**Solar toy car kit: product brief**

**Who and why**
- Schools and parents want a cheap kit that shows sunlight turning into motion.
- A child of eight or over builds a small solar powered car and sees it run the same day.

**Maker and volume**
- 200,000 kits a year.
- The maker produces small plastic and pressed-metal parts for hobby suppliers. Its moulds open in one straight line, with no moving side cores.
- Factory handwork stops at the electrical joints. The child does the rest.

**Performance**
- Runs on sunlight alone, with 0.085 W at 1 V in full sun.
- At least 0.8 m/s on a smooth, level floor.

**Size and mass**
- Built car fits a box of 90 × 80 × 35 mm.
- No more than 30 g.

**Building**
- Tools: one small screwdriver and household items.
- No push by hand above 60 N.

**Handling loads, without lasting damage**
- 40 N pressed down on the solar panel.
- 15 N sideways on a wheel.
- 15 N upward on a wheel.

**Environment and safety**
- Dry outdoor use up to 50 °C, with damp hands.
- ISO 8124-1 for the age group: no hazardous edges or points.

**Must fit**
- Wheels and other running parts made for the common 2 mm round hobby shafting.
- Add-on parts held by 2 mm tapping screws at 5 mm pitch.

**Cost**
- Aim for €1.20 a kit at the factory gate, electrical items included.

---

**What 0.085 W has to move**

At the 30 g limit the car weighs 0.29 N. I allow 5% of that for rolling and bearing drag, so the wheels must push with about 15 mN. A brushed 8 × 6 mm micro motor on 1 V and 85 mA should give 0.08 mN·m at 4,000 rpm and 0.11 mN·m stalled; both are estimates to test.

The handling loads are far larger than the driving loads. A 15 N push on a wheel sizes the brackets, and a 40 N press on the panel bends the deck and axles.

**One gear pair, ratio six**

With the motor driving a 30 mm wheel directly, even the stalled torque gives only 0.11 / 15 = 7 mN, and the car stands still. A ratio of six, at 85% efficiency, gives 0.08 × 6 × 0.85 / 15 mm = 27 mN. The axle turns at 667 rpm, which is 1.05 m/s.

A ratio of eight would drop the speed to 0.79 m/s. Its 64-tooth gear would measure 33 mm over the tips, more than the wheel. At six, a pinion of 8 teeth drives a gear of 48, module 0.5, and the 25 mm gear clears the floor by 2.5 mm.

The box would allow 35 mm wheels, but they would cut the push to 23 mN. I keep 30 mm.

**Motor across, panel flat**

A motor lying along the car needs a right-angle gear pair, which must be set in two directions. Laid across the deck, its shaft is parallel to the axle and a plain spur pair does the job outside the deck's edge.

The panel is 30 × 25 mm. Tilted 30° it would catch low sun better, but its edge would rise 12.5 mm above a deck already 24 mm high and break the 35 mm limit. It lies flat beside the motor.

The wheelbase is 50 mm. The driven axle sits 1.4 mm toward the gear's side. This leaves 1.6 mm between the pinion's end and the wheel's rim; centred, it would leave 0.2 mm, less than the axle's own 0.25 mm of float each way.

**Axles in pressed steel brackets**

Bearing legs moulded onto the deck would need holes across the mould's opening direction, and so side cores. Four identical steel brackets avoid that. The axles run directly in their 2.1 mm punched holes; at 667 rpm and a few grams, bushes would only add cost.

Each bracket is 0.76 mm quarter-hard DC01, stamped, tumbled and nickel plated. A 15 N side push low on the tread bears on the collar's lower edge, 7.0 mm from the foot's mid-thickness, and pulls down 5 N at 3.0 mm from the screws: 120 N·mm. Across the two screw holes 5.2 mm of width is left, so the stress is 240 MPa against a yield of 310 MPa. Each screw sees about (15 × 7.4 + 5 × 5.3) / 2.3 / 2 = 30 N.

The axles are drawn C45 wire, 2 × 60 mm, cut, chamfered and plated. An upward 15 N on the gear-side wheel acts up to 11.6 mm outside the bracket's mid-thickness, end play included: 174 N·mm over 0.785 mm³ is 222 MPa. A 15 N side push at the tread is worse, 15 × 15 = 225 N·mm or 287 MPa. Worst is the panel press at a corner: 29 N on the nearest wheel × 10.2 mm = 296 N·mm or 377 MPa, where drawn C45 yields above 500 MPa.

**Keeping the gears in mesh**

The gear centres are 7.5 mm apart along the car and 12 mm in height, or 14.15 mm. Bracket and strap holes are 2.1 mm on 2 mm screws, so the screws themselves locate both shafts. With that play and the car's weight, the centres stay between 14.02 and 14.20 mm. The gear's teeth are thinned by 0.2 mm and the pinion's by 0.05 mm, so they run freely at the close end and keep a contact ratio of about 1.2 at the far end. Both are moulded acetal, which runs dry.

A hat-shaped strap holds the motor. Its legs are formed 7.9 mm apart for an 8 mm can, so they clip on and centre it. Its crown is 0.15 mm low, so two screws squeeze the can down. I estimate 530 MPa in the strap, to be tested. Mild strip would take a set, so it is 0.3 mm spring-hard 301. Left bare, this also saves the plating that mild steel would need.

**Push fits for small hands**

A plain interference bore is sensitive to small errors in size. Wheels, gear and collars therefore have a 2.1 mm bore that clears the axle, with three low lands 1.9 mm across that grip it. I estimate 50 N to push on a wheel or the gear and 27 N for a collar.

Wheels are PP, for low mass. The mould parts in the middle of the tread, and the outer rows of blocks step down 0.27 mm so that the tread slides out. Three HDPE collars and the gear's hub keep the axles in place, with 0.5 mm of end play.

**The deck**

The deck is moulded ABS, 60 × 37 × 3.8 mm, with 80 pilot holes of 1.65 mm. Ten take the 2 × 4 mm tapping screws, and those left uncovered serve add-ons. Four windows save about 0.8 g.

The panel bears on the spine between the long windows, which is as wide as the pad, 23 mm. The worst press is 40 N on the panel's outer corner, which sends 34 N through the 5.5 mm strip at the deck's end to one bracket. At the first hole clear of the spine, 34 N × 6.8 mm over 9.3 mm³ is 25 MPa, and ABS yields at about 40 MPa, nearer 30 MPa at 50 °C. The pad's hold under a press on the long edge is still to be tested.

A 2.5 mm deck with a 10 mm spine would save 3.4 g, but the same press would give 34 × 11.8 / 4.0 = 100 MPa. Screw tips would also stand 0.74 mm above such a deck and 1.2 mm below it; at 3.8 mm they end inside.

**Panel, pad and leads**

A 3 mm double-sided foam pad, die cut, carries the panel. That height leaves room for solder joints 1.3 mm deep and leads 1.35 mm thick. Two notches keep the foam off the joints. Two leads join panel and motor without plugs, with four soldered joints in all. There is no switch: shade stops the car, and swapping the leads, which takes a soldering iron, reverses it. No clip holds the leads, so the builder must dress them clear of the wheels.

Motor, panel, screws and leads are bought.

**Building and repair**

The brackets are screwed on first. On the bench, one axle gets the gear 8.1 mm from its end and the other a collar at 7.3 mm, then each gets a wheel. Both axles pass through the brackets. The car then lies on those two wheels, so that pushing on the remaining collars and wheels loads no bracket. A slip of 0.5 mm card sets the end play.

The pinion goes on the motor and the strap clips over it. The panel is stuck down, the motor slid into mesh with its front flush with the deck's edge, and two screws close the job. Two screws also release the motor. Removing the panel spoils its pad.

**Check against the brief**

- **Box:** met, about 80 × 70 × 30.3 mm in 90 × 80 × 35 mm, with the axles' end play in the width and the strap, seated on the motor, in the height.
- **Mass:** to be tested by weighing a built car. The deck is 7.3 g, the wheels 6.2 g, brackets, axles, strap and screws 7.4 g, motor and panel 5.2 g and the rest 1.8 g: about 28 g, or 2 g under the limit.
- **Power:** met on the panel's rating, 1 V × 85 mA.
- **Speed:** to be tested; 1.05 m/s calculated. The push is only a tenth of the weight, so carpet or a slope of a few degrees will stop the car.
- **Panel press, 40 N:** to be tested at 50 °C. The deck's end strip sees 25 MPa before the hole's notch effect, against a yield of about 30 MPa, and must widen if it takes a set. A press on the panel's long edge, beyond the spine, may peel the pad; spine and pad would then have to widen.
- **Side push, 15 N:** to be tested. The bracket holds at 240 MPa and the axle at 287 MPa, but the collar's 27 N grip is an estimate, and HDPE creeps: if it falls below 15 N, the collar needs a stiffer plastic.
- **Upward push, 15 N:** to be tested. The axle holds at 222 MPa; the deck's twist must be worked out before release.
- **Tools:** met with one screwdriver, a ruler and card. Gear and collars have no shoulder on the axle, so the child must measure. Whether an eight-year-old finishes in a day is to be tried.
- **Push by hand:** to be tested; 50 N estimated at most.
- **50 °C and damp hands:** to be tested for the adhesive and the plastic grips. The steel that hands touch is plated or stainless.
- **ISO 8124-1:** to be tested. Pressed parts are tumbled and the screws end inside the deck, but the strap's two do so by only 0.1 mm, and an overlong one would show its tip underneath, so none may exceed 4.1 mm.
- **2 mm shafting:** met, with 2.1 mm holes and bores.
- **5 mm pitch:** met along the car and in the six inner rows; missed at each outer row, which stands 3.75 mm from its neighbour. This stays open: the deck must widen, or the buyer be asked to allow it.
- **Moulds and handwork:** met, with no side cores and four soldered joints.
- **Volume:** not shown; mould cavities for 800,000 wheels a year are to be worked out.
- **Cost:** not costed; quotes are needed to compare with €1.20. Bushless bearings, the unplated strap, repeated brackets and axles, and assembly by the child serve it.

Two trade-offs remain. Only friction holds the motor along its shaft, and both wheels of an axle are fixed to it, so they scrub in a curve.

design.py (build123d, millimetres) builds the pieces and their assembly, and ends with product, the parts list, where each made piece names the folder of its shop programs. Its other words: bodies: what moves as one, the first standing still; joins: how the copies of a body hold; joints: a tree, each at 0 in the pose drawn; flexible: thin and springy; couples: gears, screws, belts and cables; rolls: how it runs on the floor; cables: drawn only; order: each copy with the way it comes from, and how far; show: about six seconds of the product at work; along: threaded on before the wire is fixed; yearly: how many are made in a year; spec: the ratings, loads, sizes and flows of such a product; drives: what moves each axis.

FILE: design.py
"""Mini kit: a panel feeds a micro motor, which turns one axle through an 8:48 spur stage."""

import math

from build123d import *


DRAFT = 1  # degrees, on moulded walls
LEAD_IN = 0.3  # at the mouths of bores and the ends of axles
UP = (Align.CENTER, Align.CENTER, Align.MIN)
DOWN = (Align.CENTER, Align.CENTER, Align.MAX)

# Chassis plate
PLATE_L, PLATE_W, PLATE_T, PLATE_CORNER, PLATE_ROUND = 60, 37, 3.8, 0.6, 0.3
GRID, COLUMN_COUNT, INNER_ROW_COUNT = 5, 12, 6
EDGE_ROW = 16.25
GRID_HOLE_D = 1.65  # pilot for the 2 mm tapping screws
WINDOW_CORNER = 0.6
WINDOWS = [(-5, 24.5, 11.5, 13.5), (-25, -15, 5, 10.5)]  # from x, to x, inner y, outer y; the long ones leave a spine as wide as the pad
COLUMNS = [(i - (COLUMN_COUNT - 1) / 2) * GRID for i in range(COLUMN_COUNT)]
ROWS = [-EDGE_ROW, *((i - (INNER_ROW_COUNT - 1) / 2) * GRID for i in range(INNER_ROW_COUNT)), EDGE_ROW]

# Pan-head tapping screw PB 2 x 4 (JIS B 1122, 40 threads an inch); its tip ends inside the plate
SCREW_D, SCREW_L, SCREW_PITCH, SCREW_TIP_D, SCREW_TIP_L = 2, 4, 0.635, 1.3, 0.7
HEAD_D, HEAD_H, HEAD_DOME, HEAD_ROUND = 3.5, 1.3, 0.55, 0.4
RECESS_D, RECESS_W, RECESS_DEPTH = 2.2, 0.5, 1
SCREW_HOLE_D = 2.1  # in brackets and strap: close, so that the screws locate both axes of the gears

# Axles of 2 mm model shafting, and their collars
AXLE_D, AXLE_L = 2, 60
END_PLAY = 0.5  # between the brackets and the collars or the gear's hub
COLLAR_D, COLLAR_L, COLLAR_ROUND = 5, 2.8, 0.3

# Wheels, gears and collars are pushed onto plain shafts by hand. Each bore clears its shaft, and three low lands alone grip it,
# so that the hub is hardly stretched and what the shaft displaces has room between them.
LAND_COUNT = 3
AXLE_BORE, AXLE_GRIP = 2.1, 1.9  # the bore, and across its lands
HUB_LAND_W, COLLAR_LAND_W = 0.35, 0.8  # a wheel or the gear goes on with 50 N, a soft collar with 27 N
PINION_BORE, PINION_GRIP, PINION_LAND_W, PINION_LAND_L = 1.08, 0.92, 0.2, 1.7  # 25 N, which the motor's end cap bears

# Axle bracket
BRACKET_W, BRACKET_CORNER = 9.4, 0.4
BRACKET_T, BRACKET_BEND_R = 0.76, 0.4  # 22 gauge strip
BRACKET_HEEL, BRACKET_TOE = 3.4, 2.3  # from the screws to the upright's outer face, and to the foot's end
BRACKET_SHOULDER, BRACKET_TIP_R = 1.5, 2.5
AXLE_DROP = 5.2  # the axle's hole, below the plate
JOURNAL_D = 2.1  # 0.1 of play on the axle

# Wheel; z = 0 is the middle of the tread and +z the outer side
WHEEL_D, TREAD_W = 30, 8
BLOCK_COUNT, BLOCK_H, BLOCK_W, ROW_STEP = 84, 0.22, 0.7, 0.05
RIM_BORE, WEB_FILLET = 27.2, 0.6
FACE_D, FACE_RISE, FACE_T = 23.6, 0.8, 1.8
BEAD_D, BEAD_W, BEAD_H = 25.6, 0.6, 0.3
SIPE_COUNT, SIPE_W, SIPE_L, SIPE_DEPTH, SIPE_SLANT, SIPE_CIRCLE = 42, 0.6, 2.4, 0.15, 40, 28.4
SPOKE_COUNT, SPOKE_W = 6, 2.4
OPENING_INNER, OPENING_OUTER, OPENING_CORNER = 5.1, 10.2, 0.9
DOT_D, DOT_CIRCLE, RING_OUTER_D, RING_INNER_D, MARK_DEPTH = 1.1, 7.6, 4.4, 3.1, 0.35
DIMPLE_D, DIMPLE_DEPTH = 1.2, 0.4  # in the middle of the face; the gate's pip lies in it
HUB_D, HUB_PROUD = 5, 0.8
RIB_T, RIB_AT_HUB, RIB_LOW, RIB_AT_RIM = 0.9, -2.4, 2.4, -1.8  # thickness, and three heights of its hollow edge
HALF_TRACK = 34  # middle of the axle to the wheel's face
CORE_D, CORE_FLOOR = 1, 1.6  # cores the hub beyond the shoulder that stops the axle
FACE_Z = TREAD_W / 2 + FACE_RISE
WEB_Z = FACE_Z - FACE_T
HUB_Z = -TREAD_W / 2 - HUB_PROUD
SEAT_Z = FACE_Z - (HALF_TRACK - AXLE_L / 2)

# Spur stage: module 0.5, 20 degrees, ratio 6. The teeth run freely and without a break at centres from 13.87 to 14.34.
# Under the car's weight the centres are 14.11, and the play of the screws moves them by 0.09 each way.
MODULE, PRESSURE_ANGLE = 0.5, 20
ROOT_ROUND = 0.16  # height of the round bottom between two teeth
UNDERCUT = 0.07  # each side of a tooth's foot inside the base circle, where the gear's tips pass
GEAR_TEETH, GEAR_W = 48, 1.5
GEAR_ROOT_D, GEAR_THINNING = 22.3, 0.2
GEAR_HUB_D, GEAR_HUB_L, GEAR_HUB_FILLET = 5, 1.9, 0.5
GEAR_TIP_D = MODULE * (GEAR_TEETH + 2)
PINION_TEETH, PINION_SHIFT, PINION_TIP_D, PINION_L = 8, 0.3, 5.2, 5
PINION_ROOT_D, PINION_THINNING = 2.7, 0.05
PINION_GAP = 1.5  # from the motor's front face
PINION_VENT_D = 0.7  # beyond the shoulder that stops the motor's shaft
RATIO = GEAR_TEETH / PINION_TEETH

# Motor of frame size K30; z = 0 is its front face and +z its shaft
MOTOR_D, MOTOR_H, CAN_L, CAN_CORNER, CAN_NOSE = 8, 6, 18.5, 0.6, 0.35
FRONT_HOLE_D, FRONT_HOLE_SPAN = 1.2, 5.4
KEY_W, KEY_L, TAB_W, TAB_SLOT = 1.2, 1, 1, 0.7
DENT_W, DENT_L, DENT_DEPTH, DENT_SPAN, DENT_PITCH = 0.6, 1.2, 0.15, 3.6, 12.4  # stamped stops in the flats, at both ends of the magnets
CAP_T, BOSS_D, BOSS_H = 1, 3, 0.5
SHAFT_D, SHAFT_OUT = 1, 5.5
PINION_SEAT = SHAFT_OUT - PINION_GAP
TAG_SPAN, TAG_W, TAG_T, TAG_OUT = 4.6, 1.4, 0.2, 1.4
CAN_WALL, CAP_SPIGOT, BUSH_D, BUSH_L, SHAFT_PLAY = 0.35, 1.4, 2.4, 1.4, 0.04
STACK_D, STACK_L, STACK_Z, POLE_COUNT = 4.8, 9, -3.5, 3
YOKE_D, STEM_W, SHOE_T, POLE_SLOT = 1.8, 0.7, 0.3, 0.8
COIL_FROM, COIL_TO, COIL_BUILD = 0.95, 1.85, 0.6
AIR_GAP, MAGNET_H, MAGNET_L = 0.15, 4.5, 10  # each arc spans just over a pole's pitch, so that the rotor hardly cogs
COMMUTATOR_D, COMMUTATOR_L, COMMUTATOR_Z, SEGMENT_GAP = 1.7, 3.4, -13.5, 0.1
SEGMENT_TIMING = 90  # degrees from a pole to its gap, which passes a brush as that pole faces a magnet
BRUSH_T, BRUSH_W, BRUSH_Z, BRUSH_OVERHANG = 0.1, 0.9, -15.6, 0.6
SPACER_D = 1.8  # sets the rotor's end float

# Motor strap
STRAP_L, STRAP_W, STRAP_CORNER = 24.4, 9.6, 2
STRAP_T = 0.3  # spring-hard strip
STRAP_FOOT_R, STRAP_FLANK_R, STRAP_CROWN_R, STRAP_FLAT, STRAP_SLOPE = 1.2, 2.6, 1.2, 0.3, 60
STRAP_PINCH = 0.1  # the legs are formed this much closer than the can is wide: they clip onto it and centre it
STRAP_NIP = 0.15  # the crown is formed this much lower than the motor: each screw squeezes it with 20 N
STRAP_SPAN = MOTOR_D - STRAP_PINCH
STRAP_HOLES = [(s * x * GRID, y * GRID) for s in (-1, 1) for x, y in ((2, -0.5), (2, 0.5), (1.5, 0))]

# Solar panel and its adhesive pad
PANEL_L, PANEL_W, BOARD_T, RESIN_H, RESIN_SHOULDER = 30, 25, 0.8, 1.4, 3.5
FINGER_COUNT, FINGER_PITCH, FINGER_L, FINGER_W, FINGER_T, RIBBON_W = 12, 1.85, 27, 0.15, 0.15, 0.35
CELL_TAB_W, CELL_TAB_L, CELL_TAB_PITCH = 0.9, 5, 9.5
SOLDER_D, SOLDER_H = 2, 1.3
PLUS_PAD, MINUS_PAD = (-9, 11.2), (12.5, 2.8)  # solder pads on the back
PAD_L, PAD_W, PAD_T, PAD_CORNER = 29, 23, 3, 0.5
NOTCH_W = 4.4  # in the pad's edge, round each solder joint
LEAD_D = 1.35

# Places
AXLE_Z = WHEEL_D / 2
AXLE_X = COLUMNS[-1] - GRID / 2
UNDER_Z = AXLE_Z + AXLE_DROP
DECK_Z = UNDER_Z + PLATE_T
THRUST_Y = EDGE_ROW + BRACKET_HEEL + END_PLAY / 2
DRIVE_Y = -1.4  # the driven axle stands out further on the gear's side
MOTOR_X, MOTOR_Y, MOTOR_Z = COLUMNS[2], -PLATE_W / 2, DECK_Z + MOTOR_H / 2
STRAP_Y = (ROWS[1] + ROWS[2]) / 2
PANEL_X, PANEL_Y, PANEL_Z = 9.5, 1, DECK_Z + PAD_T  # the panel's edge leaves the strap's screw free
MESH_ANGLE = math.degrees(math.atan2(MOTOR_Z - AXLE_Z, MOTOR_X + AXLE_X))


def slope(height):
    """What the draft takes off a wall of this height."""
    return height * math.tan(math.radians(DRAFT))


def polar(radius, degrees):
    return radius * math.cos(math.radians(degrees)), radius * math.sin(math.radians(degrees))


def grid_holes():
    """The grid's points that no window takes."""
    return [(x, y) for x in COLUMNS for y in ROWS
            if not any(x0 < x < x1 and y0 < abs(y) < y1 for x0, x1, y0, y1 in WINDOWS)]


def make_chassis_plate():
    with BuildPart() as plate:
        with BuildSketch():
            RectangleRounded(PLATE_L, PLATE_W, PLATE_CORNER)
        extrude(amount=PLATE_T, taper=DRAFT)
        fillet(plate.edges().group_by(Axis.Z)[-1], PLATE_ROUND)
        with BuildSketch(Plane.XY.offset(PLATE_T)):
            for x0, x1, y0, y1 in WINDOWS:
                with Locations([((x0 + x1) / 2, side * (y0 + y1) / 2) for side in (-1, 1)]):
                    RectangleRounded(x1 - x0, y1 - y0, WINDOW_CORNER)
        extrude(amount=-PLATE_T, taper=DRAFT, mode=Mode.SUBTRACT)
        with Locations(grid_holes()):
            Hole(GRID_HOLE_D / 2)
    return plate.part


def bracket_tangent():
    """Where the upright's slanted edge meets its round tip: across, and below the plate."""
    dx, dz = BRACKET_W / 2, BRACKET_SHOULDER - AXLE_DROP
    x, z = polar(BRACKET_TIP_R, math.degrees(math.atan2(dz, dx) + math.acos(BRACKET_TIP_R / math.hypot(dx, dz))))
    return x, AXLE_DROP + z


def make_axle_bracket():
    """The foot lies on z = 0 with its screws on the x axis; the upright rises at +y."""
    inside = BRACKET_HEEL - BRACKET_T
    tip_x, tip_z = bracket_tangent()
    with BuildPart() as bracket:
        with BuildSketch(Plane.YZ) as section:
            Polygon((-BRACKET_TOE, 0), (BRACKET_HEEL, 0), (BRACKET_HEEL, BRACKET_SHOULDER), (inside, BRACKET_SHOULDER),
                    (inside, BRACKET_T), (-BRACKET_TOE, BRACKET_T), align=None)
            fillet(section.vertices().sort_by_distance((BRACKET_HEEL, 0))[0], BRACKET_BEND_R + BRACKET_T)
            fillet(section.vertices().sort_by_distance((inside, BRACKET_T))[0], BRACKET_BEND_R)
        extrude(amount=BRACKET_W / 2, both=True)
        fillet(bracket.edges().filter_by(Axis.Z).group_by(Axis.Y)[0], BRACKET_CORNER)
        with BuildSketch(Plane.XZ.offset(-BRACKET_HEEL)):
            with BuildLine():
                Polyline((-tip_x, tip_z), (-BRACKET_W / 2, BRACKET_SHOULDER), (BRACKET_W / 2, BRACKET_SHOULDER), (tip_x, tip_z))
                ThreePointArc((tip_x, tip_z), (0, AXLE_DROP + BRACKET_TIP_R), (-tip_x, tip_z))
            make_face()
            with Locations((0, AXLE_DROP)):
                Circle(JOURNAL_D / 2, mode=Mode.SUBTRACT)
        extrude(amount=BRACKET_T)
        with GridLocations(GRID, 0, 2, 1):
            Hole(SCREW_HOLE_D / 2)
    return bracket.part


def strap_runs():
    """The flat lengths of one half of the strap: crown, leg and foot."""
    cos, sin = polar(1, STRAP_SLOPE)
    crown = STRAP_SPAN / 2 - STRAP_CROWN_R * sin - STRAP_FLAT * cos - STRAP_FLANK_R * (1 - sin)
    leg = MOTOR_H - STRAP_NIP - STRAP_CROWN_R * (1 - cos) - STRAP_FLAT * sin - STRAP_FLANK_R * cos - STRAP_FOOT_R - STRAP_T
    foot = (STRAP_L - STRAP_SPAN) / 2 - STRAP_T - STRAP_FOOT_R
    return crown, leg, foot


def make_motor_strap():
    """A hat section along x, with its feet on z = 0."""
    crown, leg, foot = strap_runs()
    with BuildPart() as strap:
        with BuildSketch(Plane.XZ):
            with BuildLine():
                for height, out in ((MOTOR_H - STRAP_NIP, 0), (MOTOR_H - STRAP_NIP + STRAP_T, STRAP_T)):
                    run = Line((0, height), (crown, height))
                    run = JernArc(run @ 1, run % 1, STRAP_CROWN_R + out, -STRAP_SLOPE)
                    run = PolarLine(run @ 1, STRAP_FLAT, -STRAP_SLOPE)
                    run = JernArc(run @ 1, run % 1, STRAP_FLANK_R + out, STRAP_SLOPE - 90)
                    run = PolarLine(run @ 1, leg, -90)
                    run = JernArc(run @ 1, run % 1, STRAP_FOOT_R + STRAP_T - out, 90)
                    PolarLine(run @ 1, foot, 0)
                Line((STRAP_L / 2, 0), (STRAP_L / 2, STRAP_T))
                mirror(about=Plane.YZ)
            make_face()
        extrude(amount=STRAP_W / 2, both=True)
        ends = strap.edges().filter_by(Axis.Z).group_by(Axis.X)
        fillet(ends[0] + ends[-1], STRAP_CORNER)
        with Locations(STRAP_HOLES):
            Hole(SCREW_HOLE_D / 2)
    return strap.part


def make_axle():
    with BuildPart() as axle:
        Cylinder(AXLE_D / 2, AXLE_L)
        chamfer(axle.edges().filter_by(GeomType.CIRCLE), LEAD_IN)
    return axle.part


def push_bore(d, grip, land_w, length, lead_ins, guide=LEAD_IN):
    """The room of a push-fit bore from z = 0, with a lead-in at its first end or at both. Its lands rise after a plain guide."""
    with BuildPart() as bore:
        with BuildSketch():
            Circle(d / 2)
            with PolarLocations(d / 2, LAND_COUNT):
                Rectangle(grip / 2, land_w, mode=Mode.SUBTRACT)
            Circle(grip / 2)
        extrude(amount=length)
        with BuildSketch(Plane.XZ):
            Polygon((0, 0), (d / 2 + LEAD_IN, 0), (d / 2, LEAD_IN), *([(d / 2, guide)] if guide > LEAD_IN else []),
                    (0, guide + d / 2), align=None)
        mouth = revolve(axis=Axis.Z)
        if lead_ins == 2:
            mirror(mouth, about=Plane.XY.offset(length / 2))
    return bore.part


def make_collar():
    """Both ends are alike, and either may bear on the bracket."""
    bore = push_bore(AXLE_BORE, AXLE_GRIP, COLLAR_LAND_W, COLLAR_L, 2)
    end_r = COLLAR_D / 2 - slope(COLLAR_L / 2)
    with BuildPart() as collar:
        with BuildSketch(Plane.XZ) as section:
            Polygon((0, 0), (end_r, 0), (COLLAR_D / 2, COLLAR_L / 2), (end_r, COLLAR_L), (0, COLLAR_L), align=None)
            fillet(section.vertices().group_by(Axis.X)[1], COLLAR_ROUND)
        revolve(axis=Axis.Z)
        add(bore, mode=Mode.SUBTRACT)
    return collar.part


def wheel_opening():
    """One opening between two spokes, about the +x axis."""
    half = 180 / SPOKE_COUNT
    with BuildSketch() as opening:
        Circle(OPENING_OUTER)
        with Locations((OPENING_INNER, 0)):
            Rectangle(WHEEL_D, WHEEL_D, align=(Align.MIN, Align.CENTER), mode=Mode.INTERSECT)
        for side in (-1, 1):
            with Locations(Rot(Z=side * half) * Pos(0, side * (WHEEL_D - SPOKE_W) / 2)):
                Rectangle(WHEEL_D, WHEEL_D, mode=Mode.SUBTRACT)
        fillet(opening.vertices(), OPENING_CORNER)
    return opening.sketch


def tread_block():
    """One block, half sunk in the rim; it narrows toward +z."""
    with BuildPart() as block:
        Box(2 * BLOCK_H, BLOCK_W, TREAD_W / 4, align=UP)
        draft(block.faces().filter_by(Axis.Z, reverse=True), Plane.XY, DRAFT)
    return block.part


def wheel_rib():
    """The rib behind a spoke, along +x; its hollow edge sweeps up to the hub and the rim."""
    inner, outer = HUB_D / 2 - RIB_T / 2, (RIM_BORE + RIB_T) / 2
    with BuildPart() as rib:
        with BuildSketch(Plane.XZ):
            with BuildLine():
                Polyline((inner, RIB_AT_HUB), (inner, WEB_Z), (outer, WEB_Z), (outer, RIB_AT_RIM))
                ThreePointArc((inner, RIB_AT_HUB), ((inner + outer) / 2, RIB_LOW), (outer, RIB_AT_RIM))
            make_face()
        extrude(amount=RIB_T, both=True)
        with BuildSketch(Plane.XY.offset(WEB_Z)):
            Rectangle(2 * WHEEL_D, RIB_T)
        extrude(amount=-TREAD_W, taper=DRAFT, mode=Mode.INTERSECT)
    return rib.part


def make_wheel():
    rib, opening, block = wheel_rib(), wheel_opening(), tread_block()
    bore = push_bore(AXLE_BORE, AXLE_GRIP, HUB_LAND_W, SEAT_Z - HUB_Z, 1)
    side, row, floor = TREAD_W / 2, TREAD_W / 4, FACE_Z - CORE_FLOOR
    # The tread's outer rows step down from its middle ones, so that it leaves a two-part mould
    middle, shoulder = WHEEL_D / 2, WHEEL_D / 2 - BLOCK_H - ROW_STEP
    roots = [(middle - BLOCK_H, 0), (middle - BLOCK_H - slope(row), row), (shoulder - BLOCK_H, row), (shoulder - BLOCK_H - slope(row), side)]
    rim_corner, hub_corner = (RIM_BORE / 2 - slope(WEB_Z + side), WEB_Z), (HUB_D / 2, WEB_Z)
    with BuildPart() as wheel:
        # Rim, bead, raised face and hub; the bore ends in a shoulder
        with BuildSketch(Plane.XZ) as section:
            rim = [rim_corner, (RIM_BORE / 2, -side), *((r, -z) for r, z in roots[:0:-1]), *roots]
            bead = [(BEAD_D / 2, side), (BEAD_D / 2 - BEAD_W / 4, side + BEAD_H), (BEAD_D / 2 - BEAD_W * 3 / 4, side + BEAD_H),
                    (BEAD_D / 2 - BEAD_W, side)]
            face = [(FACE_D / 2 + slope(FACE_RISE), side), (FACE_D / 2, FACE_Z), (0, FACE_Z)]
            hub = [(0, floor), (CORE_D / 2 - slope(floor - SEAT_Z), floor), (CORE_D / 2, SEAT_Z), (0, SEAT_Z),
                   (0, HUB_Z), (HUB_D / 2 - slope(WEB_Z - HUB_Z), HUB_Z), hub_corner]
            Polygon(*rim, *bead, *face, *hub, align=None)
            fillet([section.vertices().sort_by_distance(corner)[0] for corner in (rim_corner, hub_corner)], WEB_FILLET)
        revolve(axis=Axis.Z)
        with Locations((0, 0, HUB_Z)):
            add(bore, mode=Mode.SUBTRACT)
        with PolarLocations(0, SPOKE_COUNT, start_angle=180 / SPOKE_COUNT):
            add(rib)
        # Openings, dots, and the ring round the central dimple
        with BuildSketch(Plane.XY.offset(FACE_Z)):
            with PolarLocations(0, SPOKE_COUNT):
                add(opening)
        extrude(amount=-FACE_T, taper=DRAFT, mode=Mode.SUBTRACT)
        with BuildSketch(Plane.XY.offset(FACE_Z)):
            Circle(RING_OUTER_D / 2)
            Circle(RING_INNER_D / 2, mode=Mode.SUBTRACT)
            with PolarLocations(DOT_CIRCLE / 2, SPOKE_COUNT):
                Circle(DOT_D / 2)
        extrude(amount=-MARK_DEPTH, mode=Mode.SUBTRACT)
        with Locations((0, 0, FACE_Z)):
            Hole(DIMPLE_D / 2, DIMPLE_DEPTH)
        # Four staggered rows of tread blocks
        rows = [(shoulder, -row, 180), (middle, 0, 180), (middle, 0, 0), (shoulder, row, 0)]
        with Locations([Rot(Z=(k + n % 2 / 2) * 360 / BLOCK_COUNT) * Pos(crest - BLOCK_H, 0, z) * Rot(X=flip)
                        for n, (crest, z, flip) in enumerate(rows) for k in range(BLOCK_COUNT)]):
            add(block)
        # Slanted sipes in the sidewall
        with BuildSketch(Plane.XY.offset(side)):
            with PolarLocations(SIPE_CIRCLE / 2, SIPE_COUNT):
                Rectangle(SIPE_L, SIPE_W, rotation=-SIPE_SLANT)
        extrude(amount=-SIPE_DEPTH, mode=Mode.SUBTRACT)
    return wheel.part


def involute_teeth(teeth, shift, tip_d, root_d, thinning):
    """A spur gear's outline, with a tooth on the +x axis."""
    angle = math.radians(PRESSURE_ANGLE)
    pitch_r = MODULE * teeth / 2
    base_r, root_r, tip_r = pitch_r * math.cos(angle), root_d / 2, tip_d / 2
    thickness = MODULE * (math.pi / 2 + 2 * shift * math.tan(angle)) - thinning

    def half_tooth(r):
        roll = math.acos(min(base_r / r, 1))
        return math.degrees(thickness / (2 * pitch_r) + math.tan(angle) - angle - math.tan(roll) + roll)

    foot_r = root_r + ROOT_ROUND
    half_foot = half_tooth(foot_r) - (math.degrees(UNDERCUT / foot_r) if foot_r < base_r else 0)
    start_r = max(base_r, foot_r)
    radii = [start_r + (tip_r - start_r) * (k / 4) ** 1.5 for k in range(5)]
    with BuildSketch() as outline:
        with BuildLine():
            for k in range(teeth):
                at, step = k * 360 / teeth, 360 / teeth
                for side in (-1, 1):
                    Spline([polar(r, at + side * half_tooth(r)) for r in radii])
                    if foot_r < base_r:
                        Line(polar(foot_r, at + side * half_foot), polar(base_r, at + side * half_tooth(base_r)))
                ThreePointArc([polar(tip_r, at + side * half_tooth(tip_r)) for side in (-1, 0, 1)])
                ThreePointArc(polar(foot_r, at + half_foot), polar(root_r, at + step / 2), polar(foot_r, at + step - half_foot))
        make_face()
    return outline.sketch


def make_gear():
    """The flat side lies on z = 0; the hub bears on the bracket."""
    teeth = involute_teeth(GEAR_TEETH, 0, GEAR_TIP_D, GEAR_ROOT_D, GEAR_THINNING)
    bore = push_bore(AXLE_BORE, AXLE_GRIP, HUB_LAND_W, GEAR_W + GEAR_HUB_L, 2)
    with BuildPart() as gear:
        extrude(teeth, amount=GEAR_W, dir=(0, 0, 1))
        with Locations((0, 0, GEAR_W)):
            Cone(GEAR_HUB_D / 2, GEAR_HUB_D / 2 - slope(GEAR_HUB_L), GEAR_HUB_L, align=UP)
        fillet(gear.edges().filter_by(lambda edge: edge.is_closed).sort_by(Axis.Z)[0], GEAR_HUB_FILLET)
        add(bore, mode=Mode.SUBTRACT)
    return gear.part


def make_pinion():
    """The shaft enters at z = 0, and is pushed in as far as the shoulder."""
    teeth = involute_teeth(PINION_TEETH, PINION_SHIFT, PINION_TIP_D, PINION_ROOT_D, PINION_THINNING)
    bore = push_bore(PINION_BORE, PINION_GRIP, PINION_LAND_W, PINION_SEAT, 1, PINION_SEAT - PINION_LAND_L)
    with BuildPart() as pinion:
        extrude(teeth, amount=PINION_L, dir=(0, 0, 1))
        add(bore, mode=Mode.SUBTRACT)
        Hole(PINION_VENT_D / 2)
    return pinion.part


def make_adhesive_pad():
    """Notches in its far side and its end leave the solder joints and the leads free."""
    with BuildPart() as pad:
        with BuildSketch() as outline:
            Rectangle(PAD_L, PAD_W)
            with Locations([(x, PANEL_Y + y) for x, y in (PLUS_PAD, MINUS_PAD)]):
                Rectangle(NOTCH_W, NOTCH_W, mode=Mode.SUBTRACT)
            fillet(outline.vertices(), PAD_CORNER)
        extrude(amount=PAD_T)
    return pad.part


def make_screw():
    with BuildPart() as screw:
        with BuildSketch(Plane.XZ) as head:
            with BuildLine():
                Polyline((0, HEAD_H), (0, 0), (HEAD_D / 2, 0), (HEAD_D / 2, HEAD_H - HEAD_DOME))
                TangentArc((0, HEAD_H), (HEAD_D / 2, HEAD_H - HEAD_DOME), tangent=(1, 0))
            make_face()
            fillet(head.vertices().sort_by_distance((HEAD_D / 2, HEAD_H))[0], HEAD_ROUND)
        revolve(axis=Axis.Z)
        Cylinder(SCREW_D / 2, SCREW_L, align=DOWN)
        chamfer(screw.edges().sort_by(Axis.Z)[0], SCREW_TIP_L, (SCREW_D - SCREW_TIP_D) / 2)
        for plane in (Plane.XZ, Plane.YZ):
            with BuildSketch(plane):
                floor = HEAD_H - RECESS_DEPTH
                Polygon((-RECESS_D / 2, HEAD_H), (-RECESS_W, floor), (RECESS_W, floor), (RECESS_D / 2, HEAD_H), align=None)
            extrude(amount=RECESS_W / 2, both=True, mode=Mode.SUBTRACT)
    return screw.part


def motor_section(inset=0.0):
    """The can's round section with two flats."""
    with BuildSketch() as section:
        Circle(MOTOR_D / 2 - inset)
        Rectangle(2 * MOTOR_D, MOTOR_H - 2 * inset, mode=Mode.INTERSECT)
        fillet(section.vertices(), CAN_CORNER - inset)
    return section.sketch


def motor_notches():
    """Notches in the can's rim: one in each flat keys the cap, and a pair in each round side frees a tab."""
    with BuildSketch() as notches:
        Rectangle(KEY_W, 2 * MOTOR_D)
        with GridLocations(0, TAB_W + TAB_SLOT, 1, 2):
            Rectangle(2 * MOTOR_D, TAB_SLOT)
    return notches.sketch


def make_motor_can():
    outside, inside, notches = motor_section(), motor_section(CAN_WALL), motor_notches()
    with BuildPart() as can:
        extrude(outside, amount=CAN_L, dir=(0, 0, -1))
        fillet(can.edges().group_by(Axis.Z)[-1], CAN_NOSE)
        extrude(Pos(Z=-CAN_WALL) * inside, amount=CAN_L, dir=(0, 0, -1), mode=Mode.SUBTRACT)
        extrude(Pos(Z=-CAN_L) * notches, amount=KEY_L, dir=(0, 0, 1), mode=Mode.SUBTRACT)
        Hole(BUSH_D / 2, CAN_WALL)
        with GridLocations(FRONT_HOLE_SPAN, 0, 2, 1):
            Hole(FRONT_HOLE_D / 2, CAN_WALL)
        with Locations([(0, 0, STACK_Z - (STACK_L + end * DENT_PITCH) / 2) for end in (-1, 1)]), GridLocations(DENT_SPAN, MOTOR_H, 2, 2):
            Box(DENT_W, 2 * DENT_DEPTH, DENT_L, mode=Mode.SUBTRACT)
    return can.part


def make_motor_cap():
    outside, inside, notches = motor_section(), motor_section(CAN_WALL), motor_notches()
    with BuildPart() as cap:
        with BuildSketch(Plane.XY.offset(-CAN_L)):
            add(notches)
            add(outside, mode=Mode.INTERSECT)
        extrude(amount=KEY_L)
        extrude(Pos(Z=-CAN_L) * inside, amount=CAP_SPIGOT, dir=(0, 0, 1))
        extrude(Pos(Z=-CAN_L) * outside, amount=CAP_T, dir=(0, 0, -1))
        fillet(cap.edges().group_by(Axis.Z)[0], CAN_NOSE)
        with Locations((0, 0, CAP_SPIGOT - CAN_L)):
            Hole((SHAFT_D + SHAFT_PLAY) / 2, CAP_SPIGOT + CAP_T / 2)
        with GridLocations(TAG_SPAN, 0, 2, 1):
            Box(TAG_T, TAG_W, 2 * CAN_L + 2 * CAP_T, mode=Mode.SUBTRACT)
    return cap.part


def make_motor_bush():
    with BuildPart() as bush:
        Cylinder(BOSS_D / 2, BOSS_H, align=UP)
        Cylinder(BUSH_D / 2, BUSH_L, align=DOWN)
        Hole((SHAFT_D + SHAFT_PLAY) / 2)
    return bush.part


def make_motor_magnet():
    with BuildPart() as magnet:
        with BuildSketch(Plane.XY.offset(STACK_Z - STACK_L / 2)):
            Circle(MOTOR_D / 2 - CAN_WALL)
            Circle(STACK_D / 2 + AIR_GAP, mode=Mode.SUBTRACT)
            Rectangle(MOTOR_D, MAGNET_H, align=(Align.MIN, Align.CENTER), mode=Mode.INTERSECT)
        extrude(amount=MAGNET_L / 2, both=True)
    return magnet.part


def make_motor_brush():
    """A solder tag through the cap, and the leaf that lies on the commutator."""
    with BuildPart() as brush:
        with Locations((TAG_SPAN / 2, 0, BRUSH_Z + BRUSH_W / 2)):
            Box(TAG_T, TAG_W, BRUSH_Z + BRUSH_W / 2 + CAN_L + CAP_T + TAG_OUT, align=DOWN)
        with BuildSketch(Plane.XY.offset(BRUSH_Z)):
            with Locations((-BRUSH_OVERHANG, COMMUTATOR_D / 2)):
                Rectangle(BRUSH_OVERHANG + (TAG_SPAN + TAG_T) / 2, BRUSH_T, align=Align.MIN)
            with Locations((TAG_SPAN / 2, 0)):
                Rectangle(TAG_T, COMMUTATOR_D / 2, align=(Align.CENTER, Align.MIN))
        extrude(amount=BRUSH_W / 2, both=True)
    return brush.part


def make_motor_shaft():
    with BuildPart() as shaft:
        with Locations((0, 0, SHAFT_OUT)):
            Cylinder(SHAFT_D / 2, SHAFT_OUT + CAN_L + CAP_T / 2 - 2 * SHAFT_PLAY, align=DOWN)
        chamfer(shaft.edges().filter_by(GeomType.CIRCLE), SHAFT_D / 10)
        with Locations((0, 0, STACK_Z)):
            Cylinder(SPACER_D / 2, -STACK_Z - BUSH_L - 2 * SHAFT_PLAY, align=UP)
    return shaft.part


def make_motor_core():
    with BuildPart() as core:
        with BuildSketch(Plane.XY.offset(STACK_Z)):
            Circle(STACK_D / 2)
            Circle(STACK_D / 2 - SHOE_T, mode=Mode.SUBTRACT)
            with PolarLocations(STACK_D / 2, POLE_COUNT, start_angle=180 / POLE_COUNT):
                Rectangle(4 * SHOE_T, POLE_SLOT, mode=Mode.SUBTRACT)
            with PolarLocations(0, POLE_COUNT):
                Rectangle((STACK_D - SHOE_T) / 2, STEM_W, align=(Align.MIN, Align.CENTER))
            Circle(YOKE_D / 2)
            Circle(SHAFT_D / 2, mode=Mode.SUBTRACT)
        extrude(amount=-STACK_L)
    return core.part


def make_motor_winding():
    """One wire: a coil on each pole, and the crossovers that lie on the commutator's risers."""
    with BuildPart() as winding:
        for k in range(POLE_COUNT):
            with BuildSketch(Plane.YZ.rotated((0, 0, k * 360 / POLE_COUNT)).offset(COIL_FROM)):
                with Locations((0, STACK_Z - STACK_L / 2)):
                    RectangleRounded(STEM_W + 2 * COIL_BUILD, STACK_L + 2 * COIL_BUILD, COIL_BUILD)
                    Rectangle(STEM_W, STACK_L, mode=Mode.SUBTRACT)
            extrude(amount=COIL_TO - COIL_FROM)
        with BuildSketch(Plane.XY.offset(COMMUTATOR_Z)):
            Circle((COIL_FROM + COIL_TO) / 2)
            Circle(SHAFT_D / 2, mode=Mode.SUBTRACT)
        extrude(amount=STACK_Z - STACK_L - COIL_BUILD / 2 - COMMUTATOR_Z)
    return winding.part


def make_motor_commutator():
    with BuildPart() as commutator:
        with BuildSketch(Plane.XY.offset(COMMUTATOR_Z)):
            Circle(COMMUTATOR_D / 2)
            Circle(SHAFT_D / 2, mode=Mode.SUBTRACT)
            with PolarLocations(COMMUTATOR_D / 2, POLE_COUNT, start_angle=SEGMENT_TIMING):
                Rectangle(3 * SEGMENT_GAP, SEGMENT_GAP, mode=Mode.SUBTRACT)
        extrude(amount=-COMMUTATOR_L)
    return commutator.part


def make_panel_board():
    with BuildPart() as board:
        Box(PANEL_L, PANEL_W, BOARD_T, align=UP)
    return board.part


def make_panel_terminal():
    """A solder joint under the board."""
    with BuildPart() as terminal:
        Cylinder(SOLDER_D / 2, SOLDER_H, align=DOWN)
        fillet(terminal.edges().sort_by(Axis.Z)[0], SOLDER_D / 3)
    return terminal.part


def resin_dome():
    """The poured coat: it falls to all four edges, and meets in a crease at each corner."""
    with BuildPart() as dome:
        for plane, size, mode in ((Plane.XZ, PANEL_L, Mode.ADD), (Plane.YZ, PANEL_W, Mode.INTERSECT)):
            with BuildSketch(plane):
                with BuildLine():
                    top = Line((RESIN_SHOULDER - size / 2, BOARD_T + RESIN_H), (size / 2 - RESIN_SHOULDER, BOARD_T + RESIN_H))
                    TangentArc(top @ 1, (size / 2, BOARD_T), tangent=(1, 0))
                    TangentArc(top @ 0, (-size / 2, BOARD_T), tangent=(-1, 0))
                    Line((-size / 2, BOARD_T), (size / 2, BOARD_T))
                make_face()
            extrude(amount=PANEL_L, both=True, mode=mode)
    return dome.part


def make_panel_collector():
    """The cells' contact fingers, the tinned ribbon that gathers them, and its two solder tabs."""
    dome = resin_dome()
    with BuildPart() as collector:
        with BuildSketch(Plane.XY.offset(BOARD_T)):
            with GridLocations(0, FINGER_PITCH, 1, FINGER_COUNT):
                Rectangle(FINGER_L, FINGER_W)
            with Locations(((RIBBON_W - FINGER_L) / 2, 0)):
                Rectangle(RIBBON_W, (FINGER_COUNT - 1) * FINGER_PITCH + FINGER_W)
                with GridLocations(0, CELL_TAB_PITCH, 1, 2):
                    Rectangle(CELL_TAB_W, CELL_TAB_L)
        extrude(amount=2 * RESIN_H)
        add(dome, mode=Mode.INTERSECT)
        add(Pos(Z=-FINGER_T) * dome, mode=Mode.SUBTRACT)
    return collector.part


def make_panel_cells():
    """Two polycrystalline strips in series, potted in epoxy."""
    dome, collector = resin_dome(), make_panel_collector()
    with BuildPart() as cells:
        add(dome)
        add(collector, mode=Mode.SUBTRACT)
    return cells.part


def facing(side, x, y, z, turn=0.0):
    """A round piece with its +z toward that side of the car, turned as seen from the gear's side."""
    return Pos(x, y, z) * Rot(X=-90 * side) * Rot(Z=-side * turn)


def wheel_at(side, x, y, turn):
    return facing(side, x, y + side * (HALF_TRACK - FACE_Z), AXLE_Z, turn)

CORNERS = [(x, side) for x in (-AXLE_X, AXLE_X) for side in (-1, 1)]
BRACKETS = [Pos(x, side * EDGE_ROW, UNDER_Z) * Rot(Z=90 + 90 * side) * Rot(X=180) for x, side in CORNERS]
MOTOR = facing(-1, MOTOR_X, MOTOR_Y, MOTOR_Z)
PANEL = Pos(PANEL_X, PANEL_Y, PANEL_Z)

if __name__ == "__main__":
    bracket, screw, axle, collar, wheel = make_axle_bracket(), make_screw(), make_axle(), make_collar(), make_wheel()
    magnet, brush, terminal = make_motor_magnet(), make_motor_brush(), make_panel_terminal()
    assembly = Compound(children=[
        Pos(0, 0, UNDER_Z) * make_chassis_plate(),  # Chassis plate-1
        *[place * bracket for place in BRACKETS],  # Axle bracket
        *[place * Pos(side * GRID / 2, 0, BRACKET_T) * screw for place in BRACKETS for side in (-1, 1)],  # Screw
        facing(-1, -AXLE_X, DRIVE_Y, AXLE_Z) * axle,  # Axle-1
        facing(-1, AXLE_X, 0, AXLE_Z) * axle,  # Axle-2
        facing(1, -AXLE_X, -THRUST_Y - GEAR_HUB_L - GEAR_W, AXLE_Z, MESH_ANGLE) * make_gear(),  # Gear-1
        *[facing(side, x, side * THRUST_Y, AXLE_Z) * collar for x, side in CORNERS[1:]],  # Collar
        wheel_at(-1, -AXLE_X, DRIVE_Y, 50) * wheel,  # Wheel-1
        wheel_at(1, -AXLE_X, DRIVE_Y, 45) * wheel,  # Wheel-2
        wheel_at(-1, AXLE_X, 0, 24) * wheel,  # Wheel-3
        wheel_at(1, AXLE_X, 0, 18) * wheel,  # Wheel-4
        MOTOR * make_motor_can(),  # Motor can-1
        MOTOR * make_motor_cap(),  # Motor cap-1
        MOTOR * make_motor_bush(),  # Motor bush-1
        *[MOTOR * Rot(Z=turn) * magnet for turn in (0, 180)],  # Motor magnet
        *[MOTOR * Rot(Z=turn) * brush for turn in (0, 180)],  # Motor brush
        MOTOR * make_motor_shaft(),  # Motor shaft-1
        MOTOR * make_motor_core(),  # Motor core-1
        MOTOR * make_motor_winding(),  # Motor winding-1
        MOTOR * make_motor_commutator(),  # Motor commutator-1
        MOTOR * Pos(Z=PINION_GAP) * Rot(Z=MESH_ANGLE + 180 / PINION_TEETH) * make_pinion(),  # Pinion-1
        Pos(MOTOR_X, STRAP_Y, DECK_Z) * make_motor_strap(),  # Motor strap-1
        *[Pos(MOTOR_X + x, STRAP_Y + y, DECK_Z + STRAP_T) * screw for x, y in (STRAP_HOLES[0], STRAP_HOLES[4])],  # Screw
        Pos(PANEL_X, 0, DECK_Z) * make_adhesive_pad(),  # Adhesive pad-1
        PANEL * make_panel_board(),  # Panel board-1
        *[PANEL * Pos(*at) * terminal for at in (PLUS_PAD, MINUS_PAD)],  # Panel terminal
        PANEL * make_panel_cells(),  # Panel cells-1
        PANEL * make_panel_collector(),  # Panel collector-1
    ])


def copies(name, *numbers):
    return [f"{name}-{n}" for n in numbers]


def lead(finish, route):
    return {"d": LEAD_D, "finish": finish, "through": [["chassis", list(at), list(way)] for at, way in route]}


# The motor gives 0.08 mN m running and 0.11 stalled on the panel's current, and the stage passes 85% of it
MOTOR_RPM = 4000
RUNNING_TORQUE, STALL_TORQUE = (round(torque * RATIO * 0.85 / 1000, 5) for torque in (0.08, 0.11))
MOTOR_NAME = "brushed DC micro motor K30, 8 x 6 mm, 1 V 85 mA"
PANEL_NAME = "epoxy solar panel 30 x 25 mm, 1 V 85 mA"
STATOR = ["Motor can-1", "Motor cap-1", "Motor bush-1", *copies("Motor magnet", 1, 2), *copies("Motor brush", 1, 2)]
ROTOR = ["Motor shaft-1", "Motor core-1", "Motor winding-1", "Motor commutator-1"]
PANEL_PARTS = ["Panel board-1", "Panel cells-1", "Panel collector-1", *copies("Panel terminal", 1, 2)]
TAG_Y = MOTOR_Y + CAN_L + CAP_T + TAG_OUT
TAG_Z = MOTOR_Z + (TAG_W + LEAD_D) / 2
SOLDER_Z = PANEL_Z - LEAD_D / 2
RED_ROUTE = [
    ((MOTOR_X - TAG_SPAN / 2, TAG_Y - 0.4, TAG_Z), (-1, -0.1, -0.1)),
    ((-25.4, 1.3, 27.6), (-1, 0, -0.05)),
    ((-30, 5.9, 27.6), (0, 1, 0)),
    ((-27.4, 10.1, 27.4), (1, 0.55, -0.05)),
    ((-14.8, 13.6, 26.5), (1, 0, -0.05)),
    ((-6, 12.3, SOLDER_Z), (1, -0.05, 0)),
    ((PANEL_X + PLUS_PAD[0] - SOLDER_D / 2, PANEL_Y + PLUS_PAD[1], SOLDER_Z), (1, 0, 0)),
]
BLACK_ROUTE = [
    ((MOTOR_X + TAG_SPAN / 2, TAG_Y - 0.1, TAG_Z), (-0.8, 0.6, 0)),
    ((-20, 5.5, 27.5), (-0.87, 0.45, -0.25)),
    ((-22.9, 9.7, 25.9), (0, 1, -0.3)),
    ((-18.2, 14.2, 24.8), (1, 0.03, -0.03)),
    ((-5, 14.2, 24.8), (1, 0, 0)),
    ((14, 12.6, 25.4), (1, 0, 0.05)),
    ((24.6, 12.6, 26), (1, 0, 0)),
    ((29, 8.2, 26.2), (0, -1, 0)),
    ((24.6, PANEL_Y + MINUS_PAD[1], SOLDER_Z), (-1, 0, 0)),
    ((PANEL_X + MINUS_PAD[0] + SOLDER_D / 2, PANEL_Y + MINUS_PAD[1], SOLDER_Z), (-1, 0, 0)),
]

product = {
    "name": "Mini kit",
    "yearly": 200000,
    "pieces": {
        "Chassis plate": {"folder": "chassis_plate", "material": "ABS", "finish": "#fdbb1c plastic"},
        # The brackets' strip is quarter-hard DC01 (C390, 310 MPa yield)
        "Axle bracket": {"folder": "axle_bracket", "material": "steel DC01", "finish": "nickel"},
        "Motor strap": {"folder": "motor_strap", "material": "stainless spring steel 301", "finish": "stainless steel", "flexible": True},
        "Axle": {"folder": "axle", "material": "steel C45", "finish": "nickel"},
        "Wheel": {"folder": "wheel", "material": "PP", "finish": "#1d1e22 plastic"},
        "Gear": {"folder": "gear", "material": "acetal (POM)", "finish": "#eeeef2 plastic"},
        "Pinion": {"folder": "pinion", "material": "acetal (POM)", "finish": "#eeeef2 plastic"},
        "Collar": {"folder": "collar", "material": "HDPE", "finish": "#f4701c plastic"},
        # The pad is foam tape with adhesive on both faces
        "Adhesive pad": {"folder": "adhesive_pad", "material": "foam", "finish": "#eee2dc plastic"},
        "Screw": {"bought": "pan-head cross-recess tapping screw PB 2 x 4", "material": "steel", "finish": "nickel", "grams": 0.17,
                  "threads": [{"male": True, "d": SCREW_D, "pitch": -SCREW_PITCH, "from": [0, 0, 0], "to": [0, 0, -SCREW_L]}]},
        "Motor can": {"bought": MOTOR_NAME, "material": "steel", "finish": "zinc steel", "grams": 1.25},
        "Motor cap": {"bought": MOTOR_NAME, "material": "PA6", "finish": "black plastic", "grams": 0.11},
        "Motor bush": {"bought": MOTOR_NAME, "material": "sintered bronze", "finish": "bronze", "grams": 0.06},
        "Motor magnet": {"bought": MOTOR_NAME, "material": "ferrite", "finish": "dark grey plastic", "grams": 0.26},
        "Motor brush": {"bought": MOTOR_NAME, "material": "phosphor bronze", "finish": "brass", "grams": 0.02},
        "Motor shaft": {"bought": MOTOR_NAME, "material": "stainless steel 420", "finish": "steel", "grams": 0.17},
        "Motor core": {"bought": MOTOR_NAME, "material": "electrical steel M400-50A", "finish": "blackened steel", "grams": 0.52},
        "Motor winding": {"bought": MOTOR_NAME, "material": "copper", "finish": "copper", "grams": 0.25},
        "Motor commutator": {"bought": MOTOR_NAME, "material": "copper", "finish": "copper", "grams": 0.03},
        "Panel board": {"bought": PANEL_NAME, "material": "FR4", "finish": "#0d1714 plastic", "grams": 1.2},
        "Panel terminal": {"bought": PANEL_NAME, "material": "tin", "finish": "tin", "grams": 0.02},
        "Panel cells": {"bought": PANEL_NAME, "material": "epoxy", "finish": "#1c222c plastic", "grams": 0.95},
        "Panel collector": {"bought": PANEL_NAME, "material": "copper", "finish": "tin", "grams": 0.04},
    },
    "bodies": {
        "chassis": ["Chassis plate-1"],
        "driven axle": ["Axle-1", "Gear-1", "Collar-1", *copies("Wheel", 1, 2)],
        "free axle": ["Axle-2", *copies("Collar", 2, 3), *copies("Wheel", 3, 4)],
        "rotor": [*ROTOR, "Pinion-1"],
    },
    "joins": [
        *([copy, "Axle-1", "press"] for copy in ("Gear-1", "Collar-1", *copies("Wheel", 1, 2))),
        *([copy, "Axle-2", "press"] for copy in (*copies("Collar", 2, 3), *copies("Wheel", 3, 4))),
        ["Pinion-1", "Motor shaft-1", "press"],
        ["Motor strap-1", "Motor can-1", "clamp"],
        # The pad's own adhesive
        ["Adhesive pad-1", "Chassis plate-1", "glue"],
        ["Panel board-1", "Adhesive pad-1", "glue"],
        # The panel comes potted: its resin holds these
        ["Panel cells-1", "Panel board-1", "glue"],
        ["Panel collector-1", "Panel cells-1", "glue"],
    ],
    "joints": [
        {"name": "drive", "type": "hinge", "on": "chassis", "moves": "driven axle", "at": [-AXLE_X, 0, AXLE_Z], "axis": [0, 1, 0]},
        {"name": "idle", "type": "hinge", "on": "chassis", "moves": "free axle", "at": [AXLE_X, 0, AXLE_Z], "axis": [0, 1, 0]},
        {"name": "motor", "type": "hinge", "on": "chassis", "moves": "rotor", "at": [MOTOR_X, MOTOR_Y, MOTOR_Z], "axis": [0, 1, 0]},
    ],
    "couples": [{"follows": "motor", "drive": "drive", "ratio": -RATIO, "between": ["Pinion-1", "Gear-1"]}],
    "drives": [{"joint": "drive", "by": ["Motor can-1", "Motor shaft-1"], "rated": RUNNING_TORQUE, "peak": STALL_TORQUE, "speed": MOTOR_RPM / RATIO * 360 / 60}],
    "rolls": {"along": [1, 0, 0], "driven_by": "drive",
              "wheels": [["drive", "Wheel-1"], ["drive", "Wheel-2"], ["idle", "Wheel-3"], ["idle", "Wheel-4"]]},
    # One rail: the panel's two cells in series, 1 V and 85 mA in full sun, straight to the motor.
    # Red lead: plus pad to the motor's outer tag. Black lead: inner tag to the minus pad. Both are 26 AWG in PVC.
    # Their ends lie under the panel's edge, beside the pad and in its notches.
    # The kit has no switch, driver, brake, sensor or stop button: shade stops it.
    "cables": [lead("#d8303a plastic", RED_ROUTE), lead("black plastic", BLACK_ROUTE)],
    "order": [
        {"put": ["Chassis plate-1"]},
        {"put": copies("Axle bracket", 1, 2, 3, 4), "from": [0, 0, -1], "travel": 12},
        {"put": copies("Screw", *range(1, 9)), "from": [0, 0, -1], "travel": 14},
        # Each axle stands on the bench for its first two pieces: the gear goes 8.1 from the end, the collar 7.3, the wheel to its shoulder.
        {"group": "geared axle", "steps": [{"put": ["Axle-1"]}, {"put": ["Gear-1"], "from": [0, -1, 0], "travel": 16},
                                           {"put": ["Wheel-1"], "from": [0, -1, 0], "travel": 12}]},
        {"put": ["@geared axle"], "from": [0, -1, 0], "travel": 55},
        {"group": "collared axle", "steps": [{"put": ["Axle-2"]}, {"put": ["Collar-2"], "from": [0, -1, 0], "travel": 15},
                                             {"put": ["Wheel-3"], "from": [0, -1, 0], "travel": 12}]},
        {"put": ["@collared axle"], "from": [0, -1, 0], "travel": 55},
        # The car now lies on those two wheels, so that each push runs down the axle into the bench and none through a bracket.
        # A slip of 0.5 card on the bracket stops each collar, and leaves the end play when it is drawn out.
        {"put": copies("Collar", 1, 3), "from": [0, 1, 0], "travel": 15},
        {"put": copies("Wheel", 2, 4), "from": [0, 1, 0], "travel": 12},
        # Motor and panel come with both leads soldered on. The strap clips onto the can, and one hand holds the two
        # while the other sticks the panel down and then drives the screws. The can's front lies flush with the plate's edge.
        {"group": "motor", "steps": [{"put": STATOR + ROTOR}, {"put": ["Pinion-1"], "from": [0, -1, 0], "travel": 8},
                                     {"put": ["Motor strap-1"], "from": [0, 0, 1], "travel": 12}]},
        {"group": "panel", "steps": [{"put": PANEL_PARTS}, {"put": ["Adhesive pad-1"], "from": [0, 0, -1], "travel": 10}]},
        {"put": ["@panel"], "from": [0, 0, 1], "travel": 10},
        {"put": ["@motor"], "path": [[0, 6, 0], [-1, 0, 0], [0, 0, 12]]},
        {"put": copies("Screw", 9, 10), "from": [0, 0, 1], "travel": 14},
    ],
    "show": [{"move": {"drive": 90}, "seconds": 2}, {"move": {"drive": 540}, "seconds": 4, "steady": True}],
    "spec": {"size": [2 * AXLE_X + WHEEL_D, 2 * HALF_TRACK + abs(DRIVE_Y), WHEEL_D], "grams": 28, "volts": 1, "watts": 0.085,
             "loads": [{"joint": "drive", "newton_metres": STALL_TORQUE},
                       {"on": "Panel cells-1", "newtons": 40, "way": [0, 0, -1]},
                       {"on": "Wheel-3", "newtons": 15, "way": [0, 1, 0]},
                       {"on": "Wheel-1", "newtons": 15, "way": [0, 0, 1]}]},
}
